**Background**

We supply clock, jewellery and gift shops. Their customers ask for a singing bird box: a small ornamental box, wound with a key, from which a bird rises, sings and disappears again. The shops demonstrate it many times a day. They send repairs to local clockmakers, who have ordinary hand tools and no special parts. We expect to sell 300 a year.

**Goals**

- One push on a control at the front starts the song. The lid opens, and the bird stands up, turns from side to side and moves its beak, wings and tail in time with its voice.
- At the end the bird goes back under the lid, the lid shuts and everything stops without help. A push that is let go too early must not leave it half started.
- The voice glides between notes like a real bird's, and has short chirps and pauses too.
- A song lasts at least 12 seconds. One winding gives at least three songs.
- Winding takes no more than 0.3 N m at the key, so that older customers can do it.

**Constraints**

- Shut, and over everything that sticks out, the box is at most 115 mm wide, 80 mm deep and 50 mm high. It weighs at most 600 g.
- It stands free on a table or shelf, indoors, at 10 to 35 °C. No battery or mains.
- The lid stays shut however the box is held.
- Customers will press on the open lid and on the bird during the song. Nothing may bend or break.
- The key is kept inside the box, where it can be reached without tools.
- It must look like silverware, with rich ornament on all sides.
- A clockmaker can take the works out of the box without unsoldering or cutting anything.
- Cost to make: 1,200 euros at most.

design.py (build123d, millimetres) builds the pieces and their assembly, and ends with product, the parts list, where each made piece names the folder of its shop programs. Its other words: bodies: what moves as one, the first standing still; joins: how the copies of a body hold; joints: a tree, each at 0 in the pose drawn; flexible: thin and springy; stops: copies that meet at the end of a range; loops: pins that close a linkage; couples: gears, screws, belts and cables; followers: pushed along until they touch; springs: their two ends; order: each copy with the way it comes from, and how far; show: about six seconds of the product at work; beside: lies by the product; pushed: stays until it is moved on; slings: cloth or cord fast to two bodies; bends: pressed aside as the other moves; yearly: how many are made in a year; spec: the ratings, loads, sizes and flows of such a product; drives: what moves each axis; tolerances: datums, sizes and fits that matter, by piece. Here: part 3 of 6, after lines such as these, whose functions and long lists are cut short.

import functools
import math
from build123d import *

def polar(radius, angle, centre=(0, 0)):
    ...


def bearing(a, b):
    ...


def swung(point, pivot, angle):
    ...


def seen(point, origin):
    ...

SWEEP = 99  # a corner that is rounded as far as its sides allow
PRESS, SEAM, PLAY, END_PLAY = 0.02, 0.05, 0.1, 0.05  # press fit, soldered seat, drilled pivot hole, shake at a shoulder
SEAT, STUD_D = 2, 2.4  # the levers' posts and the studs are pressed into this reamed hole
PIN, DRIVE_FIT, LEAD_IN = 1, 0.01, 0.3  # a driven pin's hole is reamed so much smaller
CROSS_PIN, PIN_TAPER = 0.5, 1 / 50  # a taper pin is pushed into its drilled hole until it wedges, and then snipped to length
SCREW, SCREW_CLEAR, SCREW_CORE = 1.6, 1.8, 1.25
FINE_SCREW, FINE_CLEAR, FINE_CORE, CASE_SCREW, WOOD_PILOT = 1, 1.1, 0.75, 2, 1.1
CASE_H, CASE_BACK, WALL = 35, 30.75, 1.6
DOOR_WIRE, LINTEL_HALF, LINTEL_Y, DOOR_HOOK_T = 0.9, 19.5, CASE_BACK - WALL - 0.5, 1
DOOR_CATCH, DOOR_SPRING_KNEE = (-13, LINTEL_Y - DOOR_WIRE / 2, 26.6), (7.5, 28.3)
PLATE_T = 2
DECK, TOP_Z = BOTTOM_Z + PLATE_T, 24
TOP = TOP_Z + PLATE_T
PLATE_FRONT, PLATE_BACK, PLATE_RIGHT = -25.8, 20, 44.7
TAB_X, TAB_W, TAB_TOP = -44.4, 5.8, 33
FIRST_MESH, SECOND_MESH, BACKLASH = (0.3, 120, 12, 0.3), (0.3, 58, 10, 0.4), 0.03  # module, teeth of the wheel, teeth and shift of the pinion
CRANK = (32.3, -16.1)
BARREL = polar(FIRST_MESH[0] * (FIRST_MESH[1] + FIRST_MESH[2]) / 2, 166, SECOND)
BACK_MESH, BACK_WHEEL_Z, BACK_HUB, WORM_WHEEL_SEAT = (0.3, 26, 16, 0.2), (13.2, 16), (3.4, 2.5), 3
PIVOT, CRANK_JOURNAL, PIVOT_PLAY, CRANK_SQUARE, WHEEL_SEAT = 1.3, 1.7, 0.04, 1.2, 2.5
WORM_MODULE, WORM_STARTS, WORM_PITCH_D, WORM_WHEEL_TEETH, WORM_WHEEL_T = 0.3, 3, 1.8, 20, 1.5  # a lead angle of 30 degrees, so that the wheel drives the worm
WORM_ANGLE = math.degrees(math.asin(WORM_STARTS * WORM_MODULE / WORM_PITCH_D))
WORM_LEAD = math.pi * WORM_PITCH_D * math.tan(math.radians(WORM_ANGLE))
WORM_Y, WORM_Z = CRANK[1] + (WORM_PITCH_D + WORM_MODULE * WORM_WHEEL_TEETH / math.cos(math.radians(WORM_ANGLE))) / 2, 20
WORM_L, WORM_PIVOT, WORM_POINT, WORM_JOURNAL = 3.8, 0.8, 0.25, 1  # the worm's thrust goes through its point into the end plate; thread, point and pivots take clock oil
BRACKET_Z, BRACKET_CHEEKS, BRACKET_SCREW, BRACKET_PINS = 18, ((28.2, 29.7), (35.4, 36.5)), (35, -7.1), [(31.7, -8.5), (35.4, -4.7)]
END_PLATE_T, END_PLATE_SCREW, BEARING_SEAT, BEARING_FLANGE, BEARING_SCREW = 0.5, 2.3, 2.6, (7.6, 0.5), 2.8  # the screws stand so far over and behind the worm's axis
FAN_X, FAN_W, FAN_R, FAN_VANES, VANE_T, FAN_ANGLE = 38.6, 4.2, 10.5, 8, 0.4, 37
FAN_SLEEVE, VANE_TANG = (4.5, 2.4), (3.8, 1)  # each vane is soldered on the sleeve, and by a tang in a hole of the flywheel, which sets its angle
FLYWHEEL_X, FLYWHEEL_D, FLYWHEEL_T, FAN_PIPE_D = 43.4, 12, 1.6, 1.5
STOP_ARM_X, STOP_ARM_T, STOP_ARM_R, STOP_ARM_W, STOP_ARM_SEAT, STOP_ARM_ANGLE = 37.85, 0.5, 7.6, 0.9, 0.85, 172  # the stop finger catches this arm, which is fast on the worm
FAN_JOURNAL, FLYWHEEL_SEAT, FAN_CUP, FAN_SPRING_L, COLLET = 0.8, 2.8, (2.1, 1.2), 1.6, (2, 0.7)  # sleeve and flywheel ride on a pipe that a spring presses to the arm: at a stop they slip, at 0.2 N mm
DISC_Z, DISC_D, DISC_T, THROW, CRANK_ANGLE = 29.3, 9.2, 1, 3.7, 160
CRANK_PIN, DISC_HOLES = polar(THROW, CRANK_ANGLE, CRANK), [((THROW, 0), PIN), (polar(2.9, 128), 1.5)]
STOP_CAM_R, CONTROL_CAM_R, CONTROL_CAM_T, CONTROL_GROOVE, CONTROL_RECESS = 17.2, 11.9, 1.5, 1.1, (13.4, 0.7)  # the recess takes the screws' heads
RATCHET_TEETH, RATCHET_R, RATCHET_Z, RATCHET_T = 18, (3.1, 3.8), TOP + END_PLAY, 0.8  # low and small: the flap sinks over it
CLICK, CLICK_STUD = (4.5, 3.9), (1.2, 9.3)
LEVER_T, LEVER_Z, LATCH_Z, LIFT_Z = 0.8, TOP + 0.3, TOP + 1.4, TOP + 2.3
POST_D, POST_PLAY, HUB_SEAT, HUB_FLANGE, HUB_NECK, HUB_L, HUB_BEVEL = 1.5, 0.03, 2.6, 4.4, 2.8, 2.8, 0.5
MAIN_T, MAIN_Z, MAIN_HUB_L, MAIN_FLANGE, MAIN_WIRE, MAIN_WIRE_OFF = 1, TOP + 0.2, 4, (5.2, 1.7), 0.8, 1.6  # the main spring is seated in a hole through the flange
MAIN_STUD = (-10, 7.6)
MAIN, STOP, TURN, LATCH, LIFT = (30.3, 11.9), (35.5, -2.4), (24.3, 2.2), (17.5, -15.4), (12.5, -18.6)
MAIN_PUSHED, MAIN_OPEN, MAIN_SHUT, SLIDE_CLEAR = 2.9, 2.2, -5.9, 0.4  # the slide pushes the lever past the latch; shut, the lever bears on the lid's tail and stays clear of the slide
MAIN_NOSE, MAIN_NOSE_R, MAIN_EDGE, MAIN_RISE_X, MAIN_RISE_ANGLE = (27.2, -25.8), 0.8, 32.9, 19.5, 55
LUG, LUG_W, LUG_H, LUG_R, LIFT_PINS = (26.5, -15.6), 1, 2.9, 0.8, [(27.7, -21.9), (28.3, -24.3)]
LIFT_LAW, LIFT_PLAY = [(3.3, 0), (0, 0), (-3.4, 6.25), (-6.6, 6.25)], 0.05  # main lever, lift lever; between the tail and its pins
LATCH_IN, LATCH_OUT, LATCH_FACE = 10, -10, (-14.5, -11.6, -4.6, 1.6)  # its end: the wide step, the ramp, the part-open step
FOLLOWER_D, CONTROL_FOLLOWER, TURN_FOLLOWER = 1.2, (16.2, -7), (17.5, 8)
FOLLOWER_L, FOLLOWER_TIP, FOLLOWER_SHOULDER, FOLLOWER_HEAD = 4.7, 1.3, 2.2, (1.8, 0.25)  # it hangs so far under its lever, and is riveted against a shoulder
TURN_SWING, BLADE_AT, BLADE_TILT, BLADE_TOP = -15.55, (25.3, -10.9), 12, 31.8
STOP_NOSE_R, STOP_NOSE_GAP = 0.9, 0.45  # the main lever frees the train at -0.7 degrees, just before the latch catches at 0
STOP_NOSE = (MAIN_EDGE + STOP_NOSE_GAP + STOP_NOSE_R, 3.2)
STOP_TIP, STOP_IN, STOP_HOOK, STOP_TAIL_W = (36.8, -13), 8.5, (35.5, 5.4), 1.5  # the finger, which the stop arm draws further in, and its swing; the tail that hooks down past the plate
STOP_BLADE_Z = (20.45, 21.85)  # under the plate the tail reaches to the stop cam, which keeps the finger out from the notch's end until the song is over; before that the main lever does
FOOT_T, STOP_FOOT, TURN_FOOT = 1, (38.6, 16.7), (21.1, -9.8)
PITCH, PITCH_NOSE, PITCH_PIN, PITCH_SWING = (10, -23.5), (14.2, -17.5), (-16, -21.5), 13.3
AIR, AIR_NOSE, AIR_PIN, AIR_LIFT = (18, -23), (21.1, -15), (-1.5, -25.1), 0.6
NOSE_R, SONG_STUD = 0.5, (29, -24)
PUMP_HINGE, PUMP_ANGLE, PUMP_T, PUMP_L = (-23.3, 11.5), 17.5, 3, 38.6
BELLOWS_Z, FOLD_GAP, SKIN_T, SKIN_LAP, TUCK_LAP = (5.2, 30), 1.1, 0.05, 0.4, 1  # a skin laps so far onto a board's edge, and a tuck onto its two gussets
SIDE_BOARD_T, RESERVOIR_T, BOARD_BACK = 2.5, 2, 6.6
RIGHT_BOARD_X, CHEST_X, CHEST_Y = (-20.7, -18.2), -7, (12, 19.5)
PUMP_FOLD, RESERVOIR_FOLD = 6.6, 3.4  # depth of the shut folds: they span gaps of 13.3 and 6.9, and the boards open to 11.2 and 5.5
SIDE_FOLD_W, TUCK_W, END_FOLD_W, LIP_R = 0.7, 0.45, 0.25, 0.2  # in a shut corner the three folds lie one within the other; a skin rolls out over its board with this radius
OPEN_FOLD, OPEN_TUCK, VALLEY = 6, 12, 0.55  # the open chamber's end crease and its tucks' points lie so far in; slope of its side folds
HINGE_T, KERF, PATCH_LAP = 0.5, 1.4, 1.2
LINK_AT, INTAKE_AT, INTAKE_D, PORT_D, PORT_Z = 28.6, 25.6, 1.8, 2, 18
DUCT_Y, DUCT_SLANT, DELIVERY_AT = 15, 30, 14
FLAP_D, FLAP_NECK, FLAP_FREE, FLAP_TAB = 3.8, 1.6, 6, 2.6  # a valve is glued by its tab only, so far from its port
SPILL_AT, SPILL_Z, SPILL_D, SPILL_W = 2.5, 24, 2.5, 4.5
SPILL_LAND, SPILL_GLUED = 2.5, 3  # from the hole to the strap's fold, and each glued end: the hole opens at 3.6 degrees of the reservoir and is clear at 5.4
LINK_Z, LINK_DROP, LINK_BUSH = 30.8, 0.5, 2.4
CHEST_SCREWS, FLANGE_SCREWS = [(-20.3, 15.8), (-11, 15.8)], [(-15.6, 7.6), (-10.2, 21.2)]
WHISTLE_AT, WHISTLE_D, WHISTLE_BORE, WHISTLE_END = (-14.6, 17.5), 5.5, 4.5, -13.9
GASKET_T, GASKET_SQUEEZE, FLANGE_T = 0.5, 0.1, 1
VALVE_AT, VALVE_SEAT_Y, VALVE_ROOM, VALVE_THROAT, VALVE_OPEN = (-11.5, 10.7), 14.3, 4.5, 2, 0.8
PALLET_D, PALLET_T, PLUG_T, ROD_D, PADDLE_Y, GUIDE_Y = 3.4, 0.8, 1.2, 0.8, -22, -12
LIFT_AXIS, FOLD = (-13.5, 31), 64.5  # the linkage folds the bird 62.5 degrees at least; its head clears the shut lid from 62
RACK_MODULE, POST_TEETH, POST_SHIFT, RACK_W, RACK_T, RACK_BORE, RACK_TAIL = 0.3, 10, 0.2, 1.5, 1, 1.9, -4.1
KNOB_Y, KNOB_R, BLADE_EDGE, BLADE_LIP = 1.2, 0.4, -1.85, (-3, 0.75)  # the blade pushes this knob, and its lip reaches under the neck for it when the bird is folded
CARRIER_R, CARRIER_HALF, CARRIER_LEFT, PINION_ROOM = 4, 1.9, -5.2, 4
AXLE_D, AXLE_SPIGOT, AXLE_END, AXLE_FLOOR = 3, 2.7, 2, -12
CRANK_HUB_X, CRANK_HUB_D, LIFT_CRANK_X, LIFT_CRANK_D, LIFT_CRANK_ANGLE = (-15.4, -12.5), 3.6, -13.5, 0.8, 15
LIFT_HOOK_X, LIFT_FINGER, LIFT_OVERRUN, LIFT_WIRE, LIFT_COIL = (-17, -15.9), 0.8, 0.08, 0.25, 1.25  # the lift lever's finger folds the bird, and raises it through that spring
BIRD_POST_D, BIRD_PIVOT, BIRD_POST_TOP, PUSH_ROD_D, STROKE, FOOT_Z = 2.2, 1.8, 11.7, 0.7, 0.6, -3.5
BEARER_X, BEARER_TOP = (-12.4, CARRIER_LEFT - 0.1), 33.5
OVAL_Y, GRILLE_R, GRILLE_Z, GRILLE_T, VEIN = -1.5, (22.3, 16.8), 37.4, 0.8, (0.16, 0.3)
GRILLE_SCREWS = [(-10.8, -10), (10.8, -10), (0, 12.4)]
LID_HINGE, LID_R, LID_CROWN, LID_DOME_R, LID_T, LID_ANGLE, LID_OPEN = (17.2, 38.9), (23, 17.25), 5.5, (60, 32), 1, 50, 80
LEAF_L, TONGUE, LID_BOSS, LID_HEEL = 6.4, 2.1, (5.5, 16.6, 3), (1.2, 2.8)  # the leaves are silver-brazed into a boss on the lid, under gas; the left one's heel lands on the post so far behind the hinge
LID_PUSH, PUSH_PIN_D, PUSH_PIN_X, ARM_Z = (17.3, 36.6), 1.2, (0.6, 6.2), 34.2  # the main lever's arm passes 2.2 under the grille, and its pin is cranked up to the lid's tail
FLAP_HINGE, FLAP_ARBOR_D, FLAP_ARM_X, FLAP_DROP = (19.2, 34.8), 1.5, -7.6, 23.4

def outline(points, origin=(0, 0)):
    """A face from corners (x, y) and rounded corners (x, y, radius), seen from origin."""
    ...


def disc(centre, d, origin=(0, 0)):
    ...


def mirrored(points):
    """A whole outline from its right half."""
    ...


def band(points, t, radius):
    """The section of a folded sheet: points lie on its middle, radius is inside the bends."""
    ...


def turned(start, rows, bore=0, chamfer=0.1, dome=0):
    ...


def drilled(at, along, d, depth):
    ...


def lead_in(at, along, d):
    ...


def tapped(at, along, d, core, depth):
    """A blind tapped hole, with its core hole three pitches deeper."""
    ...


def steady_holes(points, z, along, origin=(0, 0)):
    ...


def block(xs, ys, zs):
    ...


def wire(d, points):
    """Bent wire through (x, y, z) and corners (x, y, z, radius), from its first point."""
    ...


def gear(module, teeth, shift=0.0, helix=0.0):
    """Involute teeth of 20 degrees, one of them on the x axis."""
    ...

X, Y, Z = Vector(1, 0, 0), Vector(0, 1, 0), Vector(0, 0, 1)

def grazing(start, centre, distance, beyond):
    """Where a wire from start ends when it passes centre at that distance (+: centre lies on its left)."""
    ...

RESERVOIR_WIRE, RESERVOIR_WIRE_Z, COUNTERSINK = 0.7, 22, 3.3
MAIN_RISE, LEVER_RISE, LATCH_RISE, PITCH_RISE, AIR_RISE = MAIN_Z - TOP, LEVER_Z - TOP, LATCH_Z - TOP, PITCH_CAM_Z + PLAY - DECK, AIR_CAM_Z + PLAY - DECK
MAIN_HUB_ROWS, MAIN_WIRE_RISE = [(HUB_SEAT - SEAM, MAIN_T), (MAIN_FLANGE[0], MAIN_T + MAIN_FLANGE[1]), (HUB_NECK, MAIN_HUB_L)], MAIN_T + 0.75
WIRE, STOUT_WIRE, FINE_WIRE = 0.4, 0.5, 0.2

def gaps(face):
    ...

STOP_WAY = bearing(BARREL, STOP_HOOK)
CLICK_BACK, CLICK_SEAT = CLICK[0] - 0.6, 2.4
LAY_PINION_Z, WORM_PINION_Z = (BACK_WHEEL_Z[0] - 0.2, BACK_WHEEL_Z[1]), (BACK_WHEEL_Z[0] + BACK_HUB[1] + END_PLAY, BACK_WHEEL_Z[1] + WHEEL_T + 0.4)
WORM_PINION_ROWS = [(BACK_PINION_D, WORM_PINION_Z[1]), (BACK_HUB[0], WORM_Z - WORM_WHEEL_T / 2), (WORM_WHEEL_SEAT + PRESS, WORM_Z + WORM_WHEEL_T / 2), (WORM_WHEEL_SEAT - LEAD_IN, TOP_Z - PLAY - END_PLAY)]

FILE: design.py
def make_worm_pinion():
    """It carries the worm wheel, and turns on the crank's arbor 2.6 times as fast as that."""
    with BuildPart() as part:
        add(turned(WORM_PINION_Z[0], WORM_PINION_ROWS, SEAT))
        with BuildSketch(Plane.XY.offset(WORM_PINION_Z[0])):
            add(gaps(gear(BACK_MESH[0], *BACK_MESH[2:])))
        extrude(amount=WORM_PINION_Z[1] - WORM_PINION_Z[0], mode=Mode.SUBTRACT)
    return part.part


WORM_WHEEL_PITCH_D = 2 * (WORM_Y - CRANK[1]) - WORM_PITCH_D


def make_worm_wheel():
    twist = -math.degrees(WORM_WHEEL_T * math.tan(math.radians(WORM_ANGLE)) / (WORM_WHEEL_PITCH_D / 2))
    face = Location((0, 0, -WORM_WHEEL_T / 2), (0, 0, -twist / 2)) * gear(WORM_MODULE, WORM_WHEEL_TEETH, helix=WORM_ANGLE)
    with BuildPart() as part:
        add(Solid.extrude_linear_with_rotation(face, (0, 0, 0), Z * WORM_WHEEL_T, twist))
        Hole(WORM_WHEEL_SEAT / 2)
        add(lead_in((0, 0, -WORM_WHEEL_T / 2), Z, WORM_WHEEL_SEAT), mode=Mode.SUBTRACT)
    return part.part


FAN_PIPE_X, FAN_SPRING_X = STOP_ARM_X + STOP_ARM_T, FLYWHEEL_X + FLYWHEEL_T - FAN_CUP[1]
WORM_START, WORM_END, WORM_X = BRACKET_CHEEKS[0][0], FAN_SPRING_X + FAN_SPRING_L + COLLET[1] + WORM_POINT, (CRANK[0] - WORM_L / 2, CRANK[0] + WORM_L / 2)
WORM_ROOT, WORM_TIP = WORM_PITCH_D - 2.5 * WORM_MODULE, WORM_PITCH_D + 2 * WORM_MODULE
WORM_ROWS = [(WORM_PIVOT - PIVOT_PLAY, WORM_X[0]), (WORM_TIP, WORM_X[1]), (WORM_JOURNAL + DRIVE_FIT, BRACKET_CHEEKS[1][0] - 2 * PLAY), (WORM_JOURNAL - PIVOT_PLAY, STOP_ARM_X),
             (STOP_ARM_SEAT + DRIVE_FIT, FAN_PIPE_X), (FAN_JOURNAL - PIVOT_PLAY, WORM_END)]
FLANK = math.tan(math.radians(20))
WORM_FLANK = FLANK / math.cos(math.radians(WORM_ANGLE))
WORM_GAP = WORM_LEAD / WORM_STARTS / 2 + 2 * BACKLASH - 2.5 * WORM_MODULE * WORM_FLANK  # the groove's width at its root


def make_worm():
    """Three starts, left hand; on its +x side a thread lies at the crank's axis."""
    depth = (WORM_TIP - WORM_ROOT) / 2 + 0.05
    groove = [(WORM_ROOT / 2, -WORM_GAP / 2), (WORM_ROOT / 2 + depth, -WORM_GAP / 2 - depth * WORM_FLANK), (WORM_ROOT / 2 + depth, WORM_GAP / 2 + depth * WORM_FLANK), (WORM_ROOT / 2, WORM_GAP / 2)]
    turn = Solid.sweep(Plane.XZ * outline(groove), Wire([Edge.make_helix(WORM_LEAD, WORM_LEAD, WORM_PITCH_D / 2, lefthand=True)]), is_frenet=True)
    with BuildPart() as part:
        add(drilled((0, 0, WORM_X[0]), Z, WORM_TIP, WORM_L), rotation=(0, 0, 40))
        for k in range(-5, 2):
            add(Pos(0, 0, CRANK[0] + (k + 0.5) * WORM_LEAD / WORM_STARTS) * turn, mode=Mode.SUBTRACT)
        add(turned(WORM_START, [(WORM_ROWS[0][0], WORM_X[1]), *WORM_ROWS[2:]], chamfer=WORM_POINT))
    return part.part


WORM_COLLAR_ROWS = [(1.8, WORM_ROWS[2][1] + PLAY - WORM_X[1])]


def make_worm_collar():
    return turned(0, WORM_COLLAR_ROWS, WORM_JOURNAL)


def make_worm_bracket():
    (x0, x1), (x2, x3), origin = *BRACKET_CHEEKS, (CRANK[0], WORM_Y)
    left, right, back, z = WORM_Y - 1.3, WORM_Y - 1.9, WORM_Y + 1.9, WORM_Z - BRACKET_Z
    with BuildPart() as part:
        with BuildSketch():
            add(outline([(x0, right), (x1, left), (x1, back, 0.8), (x2, back, 0.8), (x2, right), (x3, right), (x3, -3.6, 1), (34.6, -3.6, 1), (30.6, -7.6, 1), (30.6, -8.5, 1), (x0, -9.5)], origin))
            add(disc(BRACKET_SCREW, SCREW_CLEAR, origin), mode=Mode.SUBTRACT)
        extrude(amount=TOP_Z - BRACKET_Z)
        add([drilled((x3 - CRANK[0], 0, z), -X, BEARING_SEAT, 2.5), tapped((x3 - CRANK[0], BEARING_SCREW, z), -X, FINE_SCREW, FINE_CORE, 2),
             drilled((x0 - CRANK[0], 0, z), X, WORM_PIVOT, 2), drilled((x0 - CRANK[0], 0, z + END_PLATE_SCREW), X, FINE_SCREW, 2)], mode=Mode.SUBTRACT)
        add(steady_holes(BRACKET_PINS, TOP_Z - BRACKET_Z, -Z, origin), mode=Mode.SUBTRACT)
    return part.part


def make_end_plate():
    """Hard and polished; its upper edge lies against the top plate."""
    top = TOP_Z - WORM_Z - SEAM
    return flat([(-1.3, -1.5, 0.6), (1.5, -1.5, 0.6), (1.5, top), (-1.3, top)], END_PLATE_T, holes=[((0, END_PLATE_SCREW), FINE_CLEAR)])


BEARING_FACE = BRACKET_CHEEKS[1][1] + BEARING_FLANGE[1]
BEARING_ROWS = [(BEARING_SEAT - PRESS, BRACKET_CHEEKS[1][1]), (BEARING_FLANGE[0], BEARING_FACE)]


def make_worm_bearing():
    """It comes off to let the worm out."""
    with BuildPart() as part:
        add(turned(BRACKET_CHEEKS[1][0], BEARING_ROWS, WORM_JOURNAL))
        add(drilled((BEARING_SCREW, 0, BEARING_FACE), -Z, FINE_CLEAR, BEARING_FLANGE[1]), mode=Mode.SUBTRACT)
    return part.part


def make_stop_arm():
    half = STOP_ARM_W / 2
    return flat(mirrored([(STOP_ARM_R, -half, 0.2), (STOP_ARM_R, half, 0.2)]), STOP_ARM_T, discs=[((0, 0), 2.2)], holes=[((0, 0), STOP_ARM_SEAT)])


def make_fan_vane():
    """x runs outward from the worm's axis, y along it."""
    (at, d), root, shoulder = VANE_TANG, FAN_SLEEVE[0] / 2, FLYWHEEL_X - FAN_X
    half, tip = math.sqrt((d - SEAM) ** 2 - VANE_T ** 2) / 2, shoulder + FLYWHEEL_T - PLAY
    return flat([(root, 0), (FAN_R, 0), (FAN_R, FAN_W), (at + d, FAN_W), (at + d, shoulder), (at + half, shoulder), (at + half, tip), (at - half, tip), (at - half, shoulder), (root, shoulder)], VANE_T)


def make_fan_sleeve():
    return turned(0, [FAN_SLEEVE], FAN_PIPE_D + SEAM, 0.05)

FAN_PIPE_ROWS = [(FAN_PIPE_D, FLYWHEEL_X), (FLYWHEEL_SEAT + PRESS, FLYWHEEL_X + FLYWHEEL_T)]


def make_fan_pipe():
    with BuildPart() as part:
        add(turned(FAN_PIPE_X, FAN_PIPE_ROWS, FAN_JOURNAL, 0.05))
        add(drilled((0, 0, FAN_SPRING_X), Z, *FAN_CUP), mode=Mode.SUBTRACT)
    return part.part


FLYWHEEL_ROWS, COLLET_BORE = [(FLYWHEEL_D, FLYWHEEL_T)], WORM_ROWS[-1][0] - DRIVE_FIT
VANE_ANGLES = [360 * k / FAN_VANES for k in range(FAN_VANES)]


def make_flywheel():
    with BuildPart() as part:
        add(turned(0, FLYWHEEL_ROWS, FLYWHEEL_SEAT, 0.15))
        add(lead_in((0, 0, FLYWHEEL_T), -Z, FLYWHEEL_SEAT), mode=Mode.SUBTRACT)
        with Locations((0, 0, FLYWHEEL_T)), PolarLocations(VANE_TANG[0], FAN_VANES):
            Hole(VANE_TANG[1] / 2)
    return part.part


def make_fan_collet():
    return turned(0, [COLLET], COLLET_BORE)


def make_crank_disc():
    with BuildPart() as part:
        with BuildSketch():
            Circle(DISC_D / 2)
            Rectangle(CRANK_SQUARE - DRIVE_FIT, CRANK_SQUARE - DRIVE_FIT, mode=Mode.SUBTRACT)
            add([disc(at, d) for at, d in DISC_HOLES], mode=Mode.SUBTRACT)
        extrude(amount=DISC_T)
    return part.part


CRANK_PIN_D = 1.3
CRANK_PIN_ROWS = [(PIN - SEAM, DISC_Z + DISC_T), (2, LINK_Z - END_PLAY), (CRANK_PIN_D, LINK_Z + LEVER_T + 1.1)]
CRANK_CROSS_Z = LINK_Z + LEVER_T + PLAY + CROSS_PIN / 2


def make_crank_pin():
    with BuildPart() as part:
        add(turned(DISC_Z, CRANK_PIN_ROWS))
        add(drilled((-1, 0, CRANK_CROSS_Z), X, CROSS_PIN, 2), mode=Mode.SUBTRACT)
    return part.part


def along_pump(length, left=0.0):
    return polar(left, 180 - PUMP_ANGLE, polar(length, 270 - PUMP_ANGLE, PUMP_HINGE))


LINK_END = along_pump(LINK_AT)


def make_bellows_link():
    edge = [(-31.9, -14.6), (-29, -15.6, 4), (14.5, -20.5, SWEEP), (24.7, -18.6, SWEEP), (28, -14.4), (29.7, -15.3), (26.2, -20.4, SWEEP), (14.5, -22.8, SWEEP), (-29, -17.9, 4), (-32.2, -17)]
    middle, step = LEVER_T / 2, LINK_END[0] - CRANK_PIN[0] + 3
    with BuildPart() as part:
        with BuildSketch(Plane.XY.offset(-1)):
            add(outline(edge, CRANK_PIN))
            add([disc(CRANK_PIN, 2.9, CRANK_PIN), disc(LINK_END, 4, CRANK_PIN)])
            add([disc(CRANK_PIN, CRANK_PIN_D + PLAY, CRANK_PIN), disc(LINK_END, LINK_BUSH + PLAY, CRANK_PIN)], mode=Mode.SUBTRACT)
        extrude(amount=3)
        with BuildSketch(Plane.XZ):
            add(band([(-70, middle - LINK_DROP), (step, middle - LINK_DROP), (step + 1.6, middle), (5, middle)], LEVER_T, LEVER_T))
        extrude(amount=12, both=True, mode=Mode.INTERSECT)
    return part.part


LINK_BUSH_H = LINK_Z - LINK_DROP + LEVER_T + PLAY - BELLOWS_Z[1]


def make_link_bush():
    return turned(0, [(LINK_BUSH, LINK_BUSH_H)], SCREW, 0.05)


# Levers

def lever(pivot, edge, discs=(), holes=(), boss=HUB_FLANGE):
    """A flat lever about its pivot, bored for the hub; discs and holes are (centre, diameter)."""
    with BuildPart() as part:
        with BuildSketch():
            add(outline(edge, pivot))
            add([disc(at, d, pivot) for at, d in [(pivot, boss), *discs]])
            add([disc(at, d, pivot) for at, d in [(pivot, HUB_SEAT), *holes]], mode=Mode.SUBTRACT)
        extrude(amount=LEVER_T)
    return part.part


PUSH_FOOT = (PUSH_PIN_X[1], LID_PUSH[0])
PUSH_PIN = [(*PUSH_FOOT, ARM_Z), (*PUSH_FOOT, LID_PUSH[1], PUSH_PIN_D), (PUSH_PIN_X[0], *LID_PUSH)]


def make_main_lever():
    rise, root = ARM_Z - MAIN_Z, LUG[0] + MAIN_T + LUG_R + 0.1
    edge = [(26.7, -26.6), (30.1, -26.6, 0.8), (29.4, -23.6, SWEEP), (29.7, -16, SWEEP), (32.2, -8, SWEEP), (MAIN_EDGE, 2), (MAIN_EDGE, 14.9, 2.6), (10, 14.9, 2), polar(1.3, 40, PUSH_FOOT),
            polar(1.3, 220, PUSH_FOOT), (8.8, 12.3, 2), (29.8, 12.3), (30.2, 2, SWEEP), (29.4, -6.5, SWEEP), (27.2, -11, SWEEP), (26.6, LUG[1] + 1.5), (root, LUG[1] + 1.5), (root, LUG[1] - 1.5),
            (26.2, LUG[1] - 1.5), (26.8, -21, SWEEP)]
    knee, middle = MAIN_RISE_X - MAIN[0], MAIN_T / 2
    with BuildPart() as part:
        with BuildSketch():
            add(outline(edge, MAIN))
            add([disc(MAIN, 5.8, MAIN), disc(MAIN_NOSE, 2 * MAIN_NOSE_R, MAIN), disc(PUSH_FOOT, 3, MAIN)])
            add([disc(MAIN, HUB_SEAT, MAIN), disc(PUSH_FOOT, PUSH_PIN_D + SEAM, MAIN), *(disc(at, PIN - DRIVE_FIT, MAIN) for at in LIFT_PINS)], mode=Mode.SUBTRACT)
        extrude(amount=rise + 2)
        with BuildSketch(Plane.XZ):
            add(band([(-35, middle + rise), (knee - rise / math.tan(math.radians(MAIN_RISE_ANGLE)), middle + rise), (knee, middle), (6, middle)], MAIN_T, MAIN_T))
        extrude(amount=45, both=True, mode=Mode.INTERSECT)
        with BuildSketch(Plane.XZ.offset(MAIN[1] - LUG[1])):  # the latch bears on this lug
            add(band([(root - MAIN[0], middle), (LUG[0] + middle - MAIN[0], middle), (LUG[0] + middle - MAIN[0], LUG_H)], MAIN_T, LUG_R))
        extrude(amount=LUG_W / 2, both=True)
    return part.part


def make_lid_push_pin():
    """It lies between the lid's tail and the leg of the lid's spring, and is set by bending so that the lid shuts before the lever meets the slide."""
    return wire(PUSH_PIN_D, PUSH_PIN)


def make_latch():
    """Two steps on its end hold the lid wide open and part open; past its corner the bird folds and the lid snaps shut."""
    wide, part_open = (math.dist(swung(LUG, MAIN, angle), LATCH) for angle in (MAIN_OPEN, 0))
    face = [polar(r, angle, LATCH) for r, angle in zip((wide, wide, part_open, part_open), LATCH_FACE)]
    edge = [(16.2, -17), (16.4, -26.5, 0.6), (18.6, -26.3, 0.6), (19, -17.6, 0.6), *face, (18.8, -15), (17.5, -6.9), (14.9, -7.1), (16, -14)]
    return lever(LATCH, edge, [(CONTROL_FOLLOWER, FOLLOWER_BOSS)], [(CONTROL_FOLLOWER, FOLLOWER_D)])


FOLLOWER_BOSS, PISTON_PIN_L, AIR_PIN_L, ROCKER_PIN_L = 2.8, 10.6, 7, 3  # the piston's pins end under its rod
FOLLOWER_ROWS = [(FOLLOWER_D, FOLLOWER_TIP - FOLLOWER_L), (FOLLOWER_SHOULDER, 0), (FOLLOWER_D, LEVER_T), (FOLLOWER_HEAD[0], LEVER_T + FOLLOWER_HEAD[1])]


def make_follower_pin():
    """As it is riveted into its lever."""
    return turned(-FOLLOWER_L, FOLLOWER_ROWS)


def make_piston_pin():
    return turned(0, [(PIN, PISTON_PIN_L)])


def make_air_lever_pin():
    return turned(0, [(PIN, AIR_PIN_L)])


def make_rocker_pin():
    return turned(0, [(PIN, ROCKER_PIN_L)])


STOP_EDGE = 37


def make_stop_lever():
    (x, y), root, middle, half = STOP_TIP, 3.6, LEVER_T / 2, STOP_TAIL_W / 2
    edge = [(34.2, 2.8), (34.6, 1.4, SWEEP), (33.7, -2, SWEEP), (34.1, -8, SWEEP), (33.9, y, 0.8), (x, y), (x, y + 0.35, 0.2), (35.7, y + 1.4, 0.4),
            (36.7, -6, SWEEP), (STOP_EDGE, -3), (STOP_EDGE, root, 0.2), (34.4, root)]
    tail, toe = Plane((*seen(STOP_HOOK, STOP), 0)).rotated((0, 0, STOP_WAY)), STOP_CAM_R - math.dist(STOP_HOOK, BARREL)
    low, high = (z - LEVER_Z for z in STOP_BLADE_Z)
    with BuildPart() as part:
        add(lever(STOP, edge, [(STOP_NOSE, 2 * STOP_NOSE_R)], boss=3.9))
        with BuildSketch(Plane(tail.origin, tail.y_dir, tail.x_dir)):
            add(band([(-3, middle), (0, middle), (0, -2)], LEVER_T, LEVER_T))
        extrude(amount=half, both=True)
        with BuildSketch(Plane(tail.origin, tail.x_dir, -tail.y_dir)):  # the blade points at the barrel's axis, so that it drops at once
            add(outline([(half, -2), (-half, -2), (-half, high, 0.8), (toe, high), (toe, low), (half, low, 1)]))
        extrude(amount=middle, both=True)
    return part.part


TURN_HEEL, TURN_HEEL_R = (24.8, 5.9), 0.8


def make_turn_lever():
    blade, foot, root = Plane((BLADE_AT[0] - TURN[0], BLADE_AT[1] - TURN[1], 0)).rotated((0, 0, BLADE_TILT)), 1.5 * LEVER_T, (6.8, 9.6)
    beside = [swung((BLADE_AT[0] + x, BLADE_AT[1] + y), BLADE_AT, BLADE_TILT) for x, y in ((-3.6, root[0]), (-foot, root[0]), (-foot, root[1]), (-2, root[1]), (-2, root[1] + 1))]
    edge = [(17.1, 7), (21.2, 3.6, 2), (*beside[0], 0.6), *beside[1:], (24.3, 0.4), (26, 2.4), (25.2, 6.3), (18, 9.1)]
    top, middle, lip = BLADE_TOP - LEVER_Z, LEVER_T / 2, LIFT_AXIS[1] - BLADE_LIP[1] - LEVER_Z
    with BuildPart() as part:
        add(lever(TURN, edge, [(TURN_FOLLOWER, FOLLOWER_BOSS), (TURN_HEEL, 2 * TURN_HEEL_R)], [(TURN_FOLLOWER, FOLLOWER_D)]))
        with BuildSketch(Plane(blade.from_local_coords((0, root[1], 0)), blade.x_dir, -blade.y_dir)):
            add(band([(-foot, middle), (0, middle), (0, 2.2)], LEVER_T, LEVER_T))
        extrude(amount=root[1] - root[0])
        with BuildSketch(Plane(blade.origin, blade.y_dir, blade.x_dir)):
            add(outline([(root[1], 2), (root[1], 3.6, 0.6), (1, top, 2), (BLADE_EDGE, top, 0.3), (BLADE_EDGE, lip, 0.6), (BLADE_LIP[0], lip, 0.2), (BLADE_LIP[0], 2.6, 0.6), (BLADE_EDGE, 2.3)]))
        extrude(amount=middle, both=True)
    return part.part


def track(pin, gap):
    """The edge of the lift lever's tail along which this pin of the main lever runs."""
    path = [swung(swung(pin, MAIN, main), LIFT, -lift) for main, lift in LIFT_LAW]
    ways = [bearing(a, b) % 360 for a, b in zip(path, path[1:])]
    return [polar(gap / math.cos(math.radians((a - b) / 2)), (a + b) / 2 + 90, p) for p, a, b in zip(path, ways[:1] + ways, ways + ways[-1:])]


LIFT_PULL = (LIFT_CRANK_D / 2 + (LIFT_AXIS[1] - LIFT_Z) * math.sin(math.radians(LIFT_CRANK_ANGLE))) / math.cos(math.radians(LIFT_CRANK_ANGLE)) + LIFT_OVERRUN  # from the lift axis to the finger


def make_lift_lever():
    """Its finger lies behind the crank's pin; the cheek reaches past the finger, and keeps the spring on the axle."""
    (outer, inner), tip, near = LIFT_HOOK_X, BEARER_X[0] - 0.15, LIFT_AXIS[0] + LIFT_PULL
    far = near + LIFT_FINGER
    hook = [(outer, far + 1.2, 0.5), (inner, far + 1.2, 0.3), (inner, far), (tip, far), (tip, near), (inner, near, 0.3), (inner, -16.9, 1)]
    back, front = track(LIFT_PINS[0], PIN / 2), track(LIFT_PINS[1], -PIN / 2 - LIFT_PLAY)
    edge = [*hook, (13.5, -17, 1.5), (17.3, -20, SWEEP), (20.4, -21.8, SWEEP), *back[::-1], (30.4, -21.9, 0.3), (31, -22.7, 0.4), *front, (19.8, -23.5, SWEEP), (15.5, -20.7, SWEEP),
            (7, -19.6, SWEEP), (outer, -18.8, 1.5)]
    return lever(LIFT, edge)


PISTON_PINS = [(PITCH_PIN[0], PITCH_PIN[1] + side * (LEVER_T + PLAY + PIN) / 2) for side in (-1, 1)]
PITCH_HEEL, AIR_HEEL, HEEL_R = (13, -25.3), (20.4, -24.2), 0.7  # the pitch lever's heel keeps its spring off the air lever's post at the lowest note
PITCH_OVERLAP, AIR_OVERLAP = 1.3, 0.4  # each spring reaches so far past its heel, which slides along it


def nose(centre, pivot):
    """Corners of an arm that tapers from the pivot to a cam nose."""
    way = bearing(pivot, centre)
    return [polar(1.3, way - 90, pivot), polar(NOSE_R - 0.02, way - 90, centre), polar(NOSE_R - 0.02, way + 90, centre), polar(1.3, way + 90, pivot)]


def make_pitch_lever():
    x, y = PITCH_PIN
    edge = [(10, -24.7), polar(0.5, -90, PITCH_HEEL), polar(0.6, 90, PITCH_HEEL), *nose(PITCH_NOSE, PITCH), (x + 4, y + 0.7, 2), (x + 1, y + 2.2, 1), (x - 1.1, y + 2.2, 1), (x - 1.1, y - 2.2, 1), (x + 1, y - 2.2, 1), (x + 4, y - 0.9, 2)]
    return lever(PITCH, edge, [(PITCH_NOSE, 2 * NOSE_R), (PITCH_HEEL, 2 * HEEL_R)], [(at, PIN + SEAM) for at in PISTON_PINS])


def make_air_lever():
    left, right, root, middle = VALVE_AT[0] - 1.3, VALVE_AT[0] + 1.3, PADDLE_Y - 2 * LEVER_T, LEVER_T / 2
    edge = [(20.3, -24.6), (20.3, -23.7), *nose(AIR_NOSE, AIR), (13, -25.4, SWEEP), (7, -25.4, SWEEP), (0, -24, SWEEP), (right, -24.4), (right, root), (left, root), (left, -26, 0.5),
            (0, -26.2, SWEEP), (7, -27, SWEEP), (13.5, -27, SWEEP), (18, -25)]
    with BuildPart() as part:
        add(lever(AIR, edge, [(AIR_NOSE, 2 * NOSE_R), (AIR_HEEL, 2 * HEEL_R)], [(AIR_PIN, PIN + SEAM)]))
        with BuildSketch(Plane.YZ.offset(left - AIR[0])):  # the paddle
            add(band([(root - AIR[1], middle), (PADDLE_Y - middle - AIR[1], middle), (PADDLE_Y - middle - AIR[1], 4.4)], LEVER_T, LEVER_T))
        extrude(amount=right - left)
    return part.part


def foot(edge):
    with BuildPart() as part:
        with BuildSketch():
            add(outline(edge))
            Circle(SCREW_CLEAR / 2, mode=Mode.SUBTRACT)
        extrude(amount=FOOT_T)
    return part.part


FOOT_EDGE, TURN_FOOT_ANGLE = 1.7, 145


def make_stop_spring_foot():
    return foot([(-FOOT_EDGE, -1.9), (FOOT_EDGE, -1.9, 0.3), (FOOT_EDGE, 3.2, 0.3), (-FOOT_EDGE, 3.2)])


def make_turn_spring_foot():
    return foot([(-FOOT_EDGE, -1.8), (FOOT_EDGE, -1.8, 1.7), (FOOT_EDGE, 1.6, 1.4), (-FOOT_EDGE, 3.2, 0.5)])


# Wire springs, as they sit: diameter, points (x, y, z, radius of the bend), degrees by which the first bend is set further; less, where the lever lies outside that bend

def level(z, *points):
    return [(p[0], p[1], z, *p[2:]) for p in points]


def heel_spring(z, heel, overlap):
    knee = (SONG_STUD[0] - 2.5, SONG_STUD[1])
    return level(z, (SONG_STUD[0] + 1.2, SONG_STUD[1]), (*knee, 6), grazing(knee, heel, -HEEL_R - WIRE / 2, overlap))


SPRING_Z, HUB_SIDE, STOP_WIRE_X = TOP + 0.55, MAIN[1] - MAIN_WIRE_OFF, STOP_FOOT[0] - FOOT_EDGE - STOUT_WIRE / 2
TURN_WIRE = polar(FOOT_EDGE + STOUT_WIRE / 2, TURN_FOOT_ANGLE + 180, TURN_FOOT)
RESERVOIR_LEFT = PUMP_T / 2 + 2 * FOLD_GAP + SIDE_BOARD_T + RESERVOIR_T
FLAP_WIRE_X, FLAP_WIRE_Z, FLAP_WIRE_IN, FLAP_HEEL, BEARER_BACK = FLAP_ARM_X + LEVER_T / 2, TOP + 1, 1.3, (13.5, 34.6), -11
WIRES = {
    "Main spring": (MAIN_WIRE, level(MAIN_Z + MAIN_WIRE_RISE, (MAIN[0] + 2, HUB_SIDE), (27, HUB_SIDE, 20), grazing((27, HUB_SIDE), MAIN_STUD, (STUD_D + MAIN_WIRE) / 2, 1.2)), 9.7),
    "Stop spring": (STOUT_WIRE, level(SPRING_Z, (STOP_WIRE_X, 19.5), (STOP_WIRE_X, 13, 20), (37.6, 4, 20), (STOP_EDGE + STOUT_WIRE / 2, 0.2)), -4),
    "Turn spring": (STOUT_WIRE, level(SPRING_Z, polar(-1.8, TURN_FOOT_ANGLE - 90, TURN_WIRE), (*polar(7.6, TURN_FOOT_ANGLE - 90, TURN_WIRE), 12), (27.9, 2, 8),
                                      grazing((27.9, 2), TURN_HEEL, TURN_HEEL_R + STOUT_WIRE / 2, 0.7)), 4),
    "Click spring": (WIRE, level(RATCHET_Z + RATCHET_T / 2, (CLICK_STUD[0], CLICK_STUD[1] + 1.2), (CLICK_STUD[0], 3, 8), (CLICK_BACK - 0.16, -1)), 3),
    "Pitch spring": (WIRE, heel_spring(DECK + PITCH_RISE + LEVER_T / 2, PITCH_HEEL, PITCH_OVERLAP), -7),
    "Air spring": (WIRE, heel_spring(DECK + AIR_RISE + LEVER_T / 2, AIR_HEEL, AIR_OVERLAP), -4),
    "Reservoir spring": (RESERVOIR_WIRE, level(RESERVOIR_WIRE_Z, (TAB_X - PLATE_T / 2, PLATE_BACK - 0.8), (TAB_X - PLATE_T / 2, 11, 15), along_pump(28, RESERVOIR_LEFT + 0.3)), 7),
    "Door spring": (DOOR_WIRE, [(x, DOOR_CATCH[1], *rest) for x, *rest in ((LINTEL_HALF, DOOR_SPRING_KNEE[1]), (*DOOR_SPRING_KNEE, 10), grazing(DOOR_SPRING_KNEE, DOOR_CATCH[::2], 0, 1.5))], 1.3),
    "Flap spring": (WIRE, [(FLAP_WIRE_X, BEARER_BACK - FLAP_WIRE_IN, FLAP_WIRE_Z), (FLAP_WIRE_X, -2, FLAP_WIRE_Z, 10), (FLAP_WIRE_X, *grazing((-2, FLAP_WIRE_Z), FLAP_HEEL, 0.8 + WIRE / 2, 0.8))], 10)}


def make_main_spring():
    return wire(*WIRES["Main spring"][:2])


def make_stop_spring():
    return wire(*WIRES["Stop spring"][:2])


def make_turn_spring():
    return wire(*WIRES["Turn spring"][:2])


def make_click_spring():
    return wire(*WIRES["Click spring"][:2])


def make_pitch_spring():
    return wire(*WIRES["Pitch spring"][:2])


def make_air_spring():
    return wire(*WIRES["Air spring"][:2])


def make_reservoir_spring():
    return wire(*WIRES["Reservoir spring"][:2])


def make_door_spring():
    return wire(*WIRES["Door spring"][:2])


def make_flap_spring():
    return wire(*WIRES["Flap spring"][:2])


# Torsion springs: wire, mean radius, pitch, whole turns, and two legs, each from the coil outward; the wire winds anticlockwise from the first to the second

def leg(coil, other, distance, way, length):
    """A straight leg that leaves its coil anticlockwise (way 1) or clockwise, and passes other at that distance."""
    angle = bearing((0, 0), other) - way * math.degrees(math.acos((coil + distance) / math.hypot(*other)))
    return [polar(coil, angle), polar(length, angle + 90 * way, polar(coil, angle))]


TAIL_WAY, TAIL_L, TAIL_W, LID_COIL, LATCH_COIL = bearing(LID_HINGE, LID_PUSH), 4.3, 1.2, 1.2, 1.6
LID_DROP = LID_HINGE[1] - GRILLE_Z - GRILLE_T


def along_tail(length, behind, way=TAIL_WAY):
    return polar(behind, way + 90, polar(length, way))


LID_CRANK = [along_tail(length, -(PUSH_PIN_D + WIRE) / 2) for length in (1.3, TAIL_L)]  # this leg lies in front of the push pin: it lifts the lid, and gives way if the lid is pressed
LID_NOTCH = swung((-3.2, TONGUE - LID_DROP), (0, 0), -LID_ANGLE)
# The lift spring pinches the crank's pin and the lift lever's finger together with 1.2 N mm, twice the bird's weight: it gives way if the bird is pressed or held down
LIFT_FRONT, LIFT_KNEE = along_tail(2.4, -(LIFT_CRANK_D + LIFT_WIRE) / 2, LIFT_CRANK_ANGLE - 90), (LIFT_PULL + LIFT_FINGER + LIFT_WIRE / 2, -0.7)
TORSIONS = {
    "Latch spring": (FINE_WIRE, LATCH_COIL, 0.3, 2, level(0, *leg(LATCH_COIL, seen(CONTROL_FOLLOWER, LATCH), (FOLLOWER_SHOULDER + FINE_WIRE) / 2, -1, 8.9)),
                     level(0, *leg(LATCH_COIL, seen(GRILLE_SCREWS[1], LATCH), 1.5 + FINE_WIRE / 2, 1, 8.6))),
    "Lid spring": (WIRE, LID_COIL, -0.41, 12, level(0, leg(LID_COIL, LID_CRANK[0], 0, -1, 1)[0], (*LID_CRANK[0], 0.6), LID_CRANK[1]), level(0, *leg(LID_COIL, LID_NOTCH, WIRE / 2, 1, 3.2))),
    "Lift spring": (LIFT_WIRE, LIFT_COIL, -0.27, 4, [*level(0, leg(LIFT_COIL, LIFT_FRONT, 0, -1, 1)[0], (*LIFT_FRONT, 0.4)), (*LIFT_FRONT, 1.5)],
                    level(0, leg(LIFT_COIL, LIFT_KNEE, 0, 1, 1)[0], (*LIFT_KNEE, 0.4), (LIFT_KNEE[0], -3.1)))}


def wrap(name):
    *_, turns, first, second = TORSIONS[name]
    return (bearing((0, 0), second[0]) - bearing((0, 0), first[0])) % 360 + 360 * turns


def legs(name):
    _, _, pitch, _, first, second = TORSIONS[name]
    return first, [(x, y, z + wrap(name) / 360 * pitch, *radius) for x, y, z, *radius in second]


def torsion(name):
    (d, coil, *_), both = TORSIONS[name], legs(name)
    low, high = sorted(points[0][2] for points in both)
    wires = [Pos(*points[0][:3]) * wire(d, points) for points in both]
    with BuildPart() as part:
        add(turned(low - d / 2 - 0.01, [(2 * coil + d + 0.02, high + d / 2 + 0.01)], 2 * coil - d - 0.02, 0.02))
        add(wires)
    return part.part


def make_latch_spring():
    return torsion("Latch spring")


def make_lid_spring():
    return torsion("Lid spring")


def make_lift_spring():
    return torsion("Lift spring")


# Coil springs: wire, outer diameter, active coils, free and fitted length
VALVE_SPRING = (0.15, 2.4, 3, 3.3, CHEST_Y[1] - PLUG_T - (VALVE_SEAT_Y + VALVE_OPEN + GASKET_T + PALLET_T))
RACK_SPRING = (0.13, 1.7, 20, 12.5, RACK_TAIL - AXLE_FLOOR)
ROD_SPRING = (0.1, 1.3, 4, 2, -CARRIER_HALF - FOOT_Z - 0.5)
FAN_SPRING = (0.2, 1.9, 4, 3.4, FAN_SPRING_L)


def coil(wire_d, outer, _coils, _free, fitted):
    with BuildPart() as part:
        Cylinder(outer / 2, fitted, align=(Align.CENTER, Align.CENTER, Align.MIN))
        Hole(outer / 2 - wire_d)
    return part.part


def make_valve_spring():
    return coil(*VALVE_SPRING)


def make_rack_spring():
    return coil(*RACK_SPRING)


def make_push_rod_spring():
    return coil(*ROD_SPRING)


def make_fan_spring():
    return coil(*FAN_SPRING)


# Bellows. The slanted boards lie along x from the pump's hinge, their left is -y

LEFT_BOARD = PUMP_T / 2 + FOLD_GAP
RESERVOIR_GAP = LEFT_BOARD + SIDE_BOARD_T
DUCT_AT = (PUMP_HINGE[1] + LEFT_BOARD * math.sin(math.radians(PUMP_ANGLE)) - DUCT_Y) / math.cos(math.radians(PUMP_ANGLE))
LEFT_PORTS = [(DELIVERY_AT, PORT_Z, 0), (DUCT_AT, PORT_Z, DUCT_SLANT), (DUCT_AT, VALVE_AT[1], DUCT_SLANT)]  # from the left chamber, from the right chamber, to the valve
DUCT_MOUTH = DUCT_AT + SIDE_BOARD_T * math.tan(math.radians(DUCT_SLANT))  # clear of the reservoir's end gusset
BELLOWS_H, HINGE_GAP, VALVE_SKIN = BELLOWS_Z[1] - BELLOWS_Z[0], 0.3, 0.2


def make_pump_board():
    with BuildPart() as part:
        add(block((HINGE_GAP, PUMP_L), (-PUMP_T / 2, PUMP_T / 2), BELLOWS_Z))
        add(block((0, HINGE_GAP + KERF), (-HINGE_T / 2, HINGE_T / 2), BELLOWS_Z), mode=Mode.SUBTRACT)
        add(drilled((INTAKE_AT, 0, BELLOWS_Z[1]), -Z, INTAKE_D, BELLOWS_Z[1] - PORT_Z + 1), mode=Mode.SUBTRACT)
        add(drilled((INTAKE_AT, -PUMP_T / 2, PORT_Z), Y, PORT_D, PUMP_T), mode=Mode.SUBTRACT)
        add(drilled((LINK_AT, 0, BELLOWS_Z[1]), -Z, WOOD_PILOT, 5.5), mode=Mode.SUBTRACT)
    return part.part


def make_left_board():
    with BuildPart() as part:
        add(block((-BOARD_BACK, PUMP_L), (-RESERVOIR_GAP, -LEFT_BOARD), BELLOWS_Z))
        for x, z, slant in LEFT_PORTS:
            along = Vector(polar(1, slant - 90))
            add(drilled(Vector(x, -LEFT_BOARD, z) - along, along, PORT_D, 2 * SIDE_BOARD_T), mode=Mode.SUBTRACT)
    return part.part


def make_reservoir_board():
    with BuildPart() as part:
        add(block((-BOARD_BACK, PUMP_L), (-RESERVOIR_LEFT, RESERVOIR_T - RESERVOIR_LEFT), BELLOWS_Z))
        add(drilled((SPILL_AT, -RESERVOIR_LEFT, SPILL_Z), Y, SPILL_D, RESERVOIR_T), mode=Mode.SUBTRACT)
    return part.part


# The open chamber is a wedge: its faces meet at WEDGE, and its gussets lie along the line midway between them
WEDGE_AT = -(RIGHT_BOARD_X[0] - along_pump(0, -PUMP_T / 2)[0]) / math.sin(math.radians(PUMP_ANGLE))
WEDGE = along_pump(WEDGE_AT, -PUMP_T / 2)
WEDGE_L = PUMP_L - WEDGE_AT
WEDGE_FRONT = WEDGE_L * math.cos(math.radians(PUMP_ANGLE / 2))


def make_right_board():
    with BuildPart() as part:
        add(block(RIGHT_BOARD_X, (WEDGE[1] - WEDGE_L, CHEST_Y[0]), BELLOWS_Z))
    return part.part


def chest_corner(y):
    return (PUMP_HINGE[0] - LEFT_BOARD / math.cos(math.radians(PUMP_ANGLE)) + (y - PUMP_HINGE[1]) * math.tan(math.radians(PUMP_ANGLE)), y)


OUTLET_D, GROOVE = 1.9, (2.5, 1.2)
OUTLET_X = RIGHT_BOARD_X[0] - OUTLET_D / 2


def make_wind_chest():
    front, duct = Plane.XZ.offset(-CHEST_Y[0]), chest_corner(DUCT_Y)[0] - 1
    with BuildPart() as part:
        with BuildSketch(Plane.XY.offset(DECK)):
            add(outline([chest_corner(CHEST_Y[0]), (CHEST_X, CHEST_Y[0]), (CHEST_X, CHEST_Y[1]), chest_corner(CHEST_Y[1])]))
        extrude(amount=BELLOWS_Z[1] - DECK)
        with BuildSketch(front):  # from the valve to the whistle
            SlotCenterPoint([(a + b) / 2 for a, b in zip(VALVE_AT, WHISTLE_AT)], VALVE_AT, GROOVE[0])
            add(disc(WHISTLE_AT, WHISTLE_BORE))
        extrude(amount=-GROOVE[1], mode=Mode.SUBTRACT)
        add(block((PUMP_HINGE[0] - HINGE_T / 2, PUMP_HINGE[0] + HINGE_T / 2), (CHEST_Y[0], CHEST_Y[0] + KERF), (0, CASE_H)), mode=Mode.SUBTRACT)
        add(block((-CASE_H, 0), (CHEST_Y[0], CHEST_Y[0] + PATCH_LAP), (DECK, BELLOWS_Z[0])), mode=Mode.SUBTRACT)  # for the lower hinge patch
        add([drilled((OUTLET_X, CHEST_Y[0], PORT_Z), Y, OUTLET_D, DUCT_Y - CHEST_Y[0]), drilled((duct, DUCT_Y, PORT_Z), X, PORT_D, OUTLET_X + 1 - duct),
             drilled((duct, DUCT_Y, VALVE_AT[1]), X, PORT_D, VALVE_AT[0] - 1.8 - duct), drilled((VALVE_AT[0], CHEST_Y[0], VALVE_AT[1]), Y, VALVE_THROAT, 4),
             drilled((VALVE_AT[0], VALVE_SEAT_Y, VALVE_AT[1]), Y, VALVE_ROOM, 6)], mode=Mode.SUBTRACT)
        add([drilled((x, y, DECK), Z, WOOD_PILOT, 3.2) for x, y in CHEST_SCREWS] + [drilled((x, CHEST_Y[0], z), Y, WOOD_PILOT, 5) for x, z in FLANGE_SCREWS], mode=Mode.SUBTRACT)
    return part.part


def make_pump_hinge():
    with BuildPart() as part:
        with BuildSketch():
            add(band([(0, CHEST_Y[0] + KERF - PUMP_HINGE[1]), (0, 0), polar(HINGE_GAP + KERF, 270 - PUMP_ANGLE)], HINGE_T, HINGE_T))
        extrude(amount=BELLOWS_H)
    return part.part


def make_reservoir_hinge():
    with BuildPart() as part:
        with BuildSketch():
            Rectangle(RESERVOIR_LEFT - LEFT_BOARD - SKIN_LAP - PLAY, BELLOWS_H, align=Align.MIN)
        extrude(amount=GASKET_T)
    return part.part

def make_flap_valve():
    """A disc over the port, on a neck so slender that 0.1 kPa lifts it wide open."""
    with BuildPart() as part:
        with BuildSketch():
            Circle(FLAP_D / 2)
            Rectangle(FLAP_FREE, FLAP_NECK, align=(Align.MIN, Align.CENTER))
            with Locations((FLAP_FREE, 0)):
                RectangleRounded(FLAP_TAB, FLAP_D, 0.5, align=(Align.MIN, Align.CENTER))
        extrude(amount=VALVE_SKIN)
    return part.part


def fold(width, length):
    """The section of a skin folded double: the fold's back lies at the origin, and the legs run along -x."""
    with BuildSketch() as section:
        with Locations((-length, 0)):
            SlotOverall(2 * length, width)
            SlotOverall(2 * (length - SKIN_T), width - 2 * SKIN_T, mode=Mode.SUBTRACT)
            Rectangle(length, 2 * width, align=(Align.MAX, Align.CENTER), mode=Mode.SUBTRACT)
    return section.sketch


def make_spill_valve():
    """A strap. Its short leg is glued whole to the left board; its long leg covers a hole in the reservoir's board and is glued beyond it. The filling reservoir peels it off the hole."""
    with BuildPart() as part:
        with BuildSketch(Plane.XZ):
            add(fold(FOLD_GAP, FOLD_GAP / 2 + SPILL_LAND + SPILL_D + 1 + SPILL_GLUED))
            with Locations((-FOLD_GAP / 2 - SPILL_GLUED, 0)):
                Rectangle(BELLOWS_H, FOLD_GAP, align=(Align.MAX, Align.MIN), mode=Mode.SUBTRACT)
        extrude(amount=SPILL_W / 2, both=True)
    return part.part


# A shut chamber's skins have their origin at a corner of its free end: x runs to the hinge, y into the chamber, z across the gap.
# No crease is stretched as it opens: each leg swings about its board's edge, and the tuck's own crease only slackens. A drop of glue closes each point where creases meet

def lips(width):
    """The section of a fold's two laps, which roll out over the boards' edges; the fold lies toward +x."""
    leg = (width - SKIN_T) / 2
    return [band([(LIP_R + SKIN_T, side * leg), (-SKIN_T / 2, side * leg), (-SKIN_T / 2, side * (FOLD_GAP / 2 + SKIN_LAP))], SKIN_T, LIP_R) for side in (1, -1)]


def mitre(depth):
    """The crease between a side gusset and its tuck, from the board's corner to the back of the end fold."""
    return (LIP_R, 2 * LIP_R), (depth - END_FOLD_W / 2, depth - SIDE_FOLD_W / 2)


def side_gusset(length, depth):
    """Its fold runs out at the hinge; its other end is mitred for the tuck."""
    root, (tip, heel) = Vector(length, SIDE_FOLD_W), mitre(depth)
    along, end = (Vector(depth, depth) - root).normalized(), heel[0] + TUCK_W / 2
    with BuildPart() as part:
        with BuildSketch(Plane(root - along * 2, x_dir=along.cross(Z), z_dir=along)):
            add(fold(SIDE_FOLD_W, 2 * depth))
        extrude(amount=length + 4)
        with BuildSketch():
            add(outline([(length, LIP_R), (SKIN_T, LIP_R), (SKIN_T, LIP_R + SKIN_T), tip, heel, (end, heel[1]), (end, depth + 1), (length, depth + 1)]))
        extrude(amount=FOLD_GAP, both=True, mode=Mode.INTERSECT)
        with BuildSketch(Plane.YZ.offset(SKIN_T)):
            add(lips(SIDE_FOLD_W))
        extrude(amount=length - SKIN_T)
    return part.part


def end_gusset(depth):
    """Folded double over the chamber's whole height; its corners stand free inside the tucks."""
    with BuildPart() as part:
        with BuildSketch(Plane.XZ.offset(SKIN_T - BELLOWS_H)):
            with Locations((depth, 0)):
                add(fold(END_FOLD_W, depth - LIP_R))
            add(lips(END_FOLD_W))
        extrude(amount=BELLOWS_H - 2 * SKIN_T)
    return part.part


def hem(start, end, low, high):
    """A half turn of skin between two heights, along an edge; it bulges to the edge's right."""
    way = Vector(end) - Vector(start)
    with BuildPart() as part:
        with BuildSketch(Plane((*start, (low + high) / 2), x_dir=way.cross(Z), z_dir=way)):
            Circle((high - low) / 2)
            Circle((high - low) / 2 - SKIN_T, mode=Mode.SUBTRACT)
            Rectangle(1, 1, align=(Align.MAX, Align.CENTER), mode=Mode.SUBTRACT)
        extrude(amount=way.length)
    return part.part


def tuck(depth):
    """Two triangles, folded round the back of the end gusset. Each turns in over that gusset's edge, and out round the side gusset's mitre, and is glued on these laps only."""
    (tip, heel), inner, outer = mitre(depth), END_FOLD_W / 2 - 2 * SKIN_T, SIDE_FOLD_W / 2
    front, back = (tip[0], SKIN_T), (heel[0] - SKIN_T, SKIN_T)
    point = (back[0], heel[1] - SKIN_T * (heel[1] - tip[1]) / (heel[0] - tip[0]))
    layers = ((TUCK_W / 2 - SKIN_T, [front, back, point, tip]), (inner, [front, back, (back[0], TUCK_LAP), (front[0], TUCK_LAP)]),
              (outer, [tip, point, (point[0] + TUCK_LAP, point[1]), (tip[0] + TUCK_LAP, tip[1])]))
    with BuildPart() as part:
        for z, corners in layers:
            with BuildSketch(Plane.XY.offset(z)):
                add(outline(corners))
            extrude(amount=SKIN_T)
        add([hem(front, back, inner, TUCK_W / 2), hem(point, tip, TUCK_W / 2 - SKIN_T, outer + SKIN_T)])
        mirror(about=Plane.XY)
        with BuildSketch(Plane.XZ.offset(-point[1])):
            with Locations((heel[0] + TUCK_W / 2, 0)):
                add(fold(TUCK_W, TUCK_W / 2 + SKIN_T))
        extrude(amount=point[1] - SKIN_T)
    return part.part


PUMP_SKIN_L, RESERVOIR_SKIN_L = PUMP_L - HINGE_GAP, PUMP_L + BOARD_BACK


def make_pump_side_gusset():
    with BuildPart() as part:
        add(side_gusset(PUMP_SKIN_L, PUMP_FOLD))
        add(drilled((PUMP_L - LINK_AT, -1, -(FOLD_GAP + PUMP_T) / 2), Y, LINK_BUSH + 2 * PLAY, 2), mode=Mode.SUBTRACT)
    return part.part


def make_pump_end_gusset():
    return end_gusset(PUMP_FOLD)


def make_pump_tuck():
    return tuck(PUMP_FOLD)


def make_reservoir_side_gusset():
    return side_gusset(RESERVOIR_SKIN_L, RESERVOIR_FOLD)


def make_reservoir_end_gusset():
    return end_gusset(RESERVOIR_FOLD)


def make_reservoir_tuck():
    return tuck(RESERVOIR_FOLD)


OPEN_START, CREASE_IN, TUCK_EDGE = HINGE_GAP - WEDGE_AT - 0.4, 0.15, 0.15


def make_chest_cover():
    """It covers the chest and closes both pump chambers over the hinge, where it is rubbed down with glue into the ends of their folds; drawn flat"""
    left, right, middle = RESERVOIR_GAP - SKIN_LAP, PUMP_T / 2, (PUMP_T + FOLD_GAP) / 2
    edge = [along_pump(-BOARD_BACK, left), along_pump(3 * PATCH_LAP, left), along_pump(3 * PATCH_LAP, LEFT_BOARD + SKIN_LAP), (*along_pump(PATCH_LAP / 2, middle), 0.3), along_pump(3 * PATCH_LAP, right - SKIN_LAP),
            along_pump(3 * PATCH_LAP, SKIN_LAP - right), (*along_pump(PATCH_LAP / 2, -middle), 0.3), (RIGHT_BOARD_X[0] + SKIN_LAP, CHEST_Y[0] - 4 * PATCH_LAP), (RIGHT_BOARD_X[1], CHEST_Y[0] - 4 * PATCH_LAP),
            (RIGHT_BOARD_X[1], CHEST_Y[0]), (CHEST_X, CHEST_Y[0]), (CHEST_X, CHEST_Y[1]), chest_corner(CHEST_Y[1]), along_pump(-BOARD_BACK, LEFT_BOARD)]
    with BuildPart() as part:
        with BuildSketch():
            add(outline(edge, PUMP_HINGE))
        extrude(amount=SKIN_T)
    return part.part


def make_hinge_patch():
    """Closes both pump chambers under the hinge; it too is rubbed down into their folds."""
    left, right = chest_corner(CHEST_Y[0])[0] - 2 * PATCH_LAP, RIGHT_BOARD_X[0] + PATCH_LAP
    front, back = PUMP_HINGE[1] - 2 * PATCH_LAP, CHEST_Y[0] + PATCH_LAP
    with BuildPart() as part:
        with BuildSketch():
            add(outline([(left, back), (left, front), (right, front), (right, back)], PUMP_HINGE))
        extrude(amount=SKIN_T)
    return part.part


def open_end():
    """The middle of the end gusset, seen from above: it laps both boards' ends and is creased inward."""
    side = [swung((WEDGE_L + SKIN_T / 2, y), (0, 0), PUMP_ANGLE / 2) for y in (SKIN_LAP, -CREASE_IN)]
    return [(x, -y) for x, y in side] + [(WEDGE_FRONT - OPEN_FOLD, 0)] + side[::-1]


def open_side_leg():
    """The middle of the side gusset's leg: x runs along the board, z points out of the chamber."""
    along, out = Vector(polar(1, PUMP_ANGLE / 2)), Vector(polar(1, 90 + PUMP_ANGLE / 2))
    return Plane(Z * SKIN_T / 2 - out * CREASE_IN, along, Z - out * VALLEY)


def open_end_leg():
    """The same of the end gusset: x runs from the board to the crease."""
    *_, apex, corner, _ = map(Vector, open_end())
    return Plane(corner, apex - corner, Z.cross(apex - corner))


def open_tuck():
    """The tuck's triangle: at the board's corner, at the top of the end crease, and in the side gusset's valley."""
    side, end = open_side_leg().offset(SKIN_T), open_end_leg().offset(SKIN_T)
    return [a.intersect(b).intersect(c) for a, b, c in ((side, end, Plane.XY), (end, Plane.XZ, Plane.XY), (side, Plane.XZ, Plane.YZ.offset(WEDGE_FRONT - OPEN_TUCK)))]
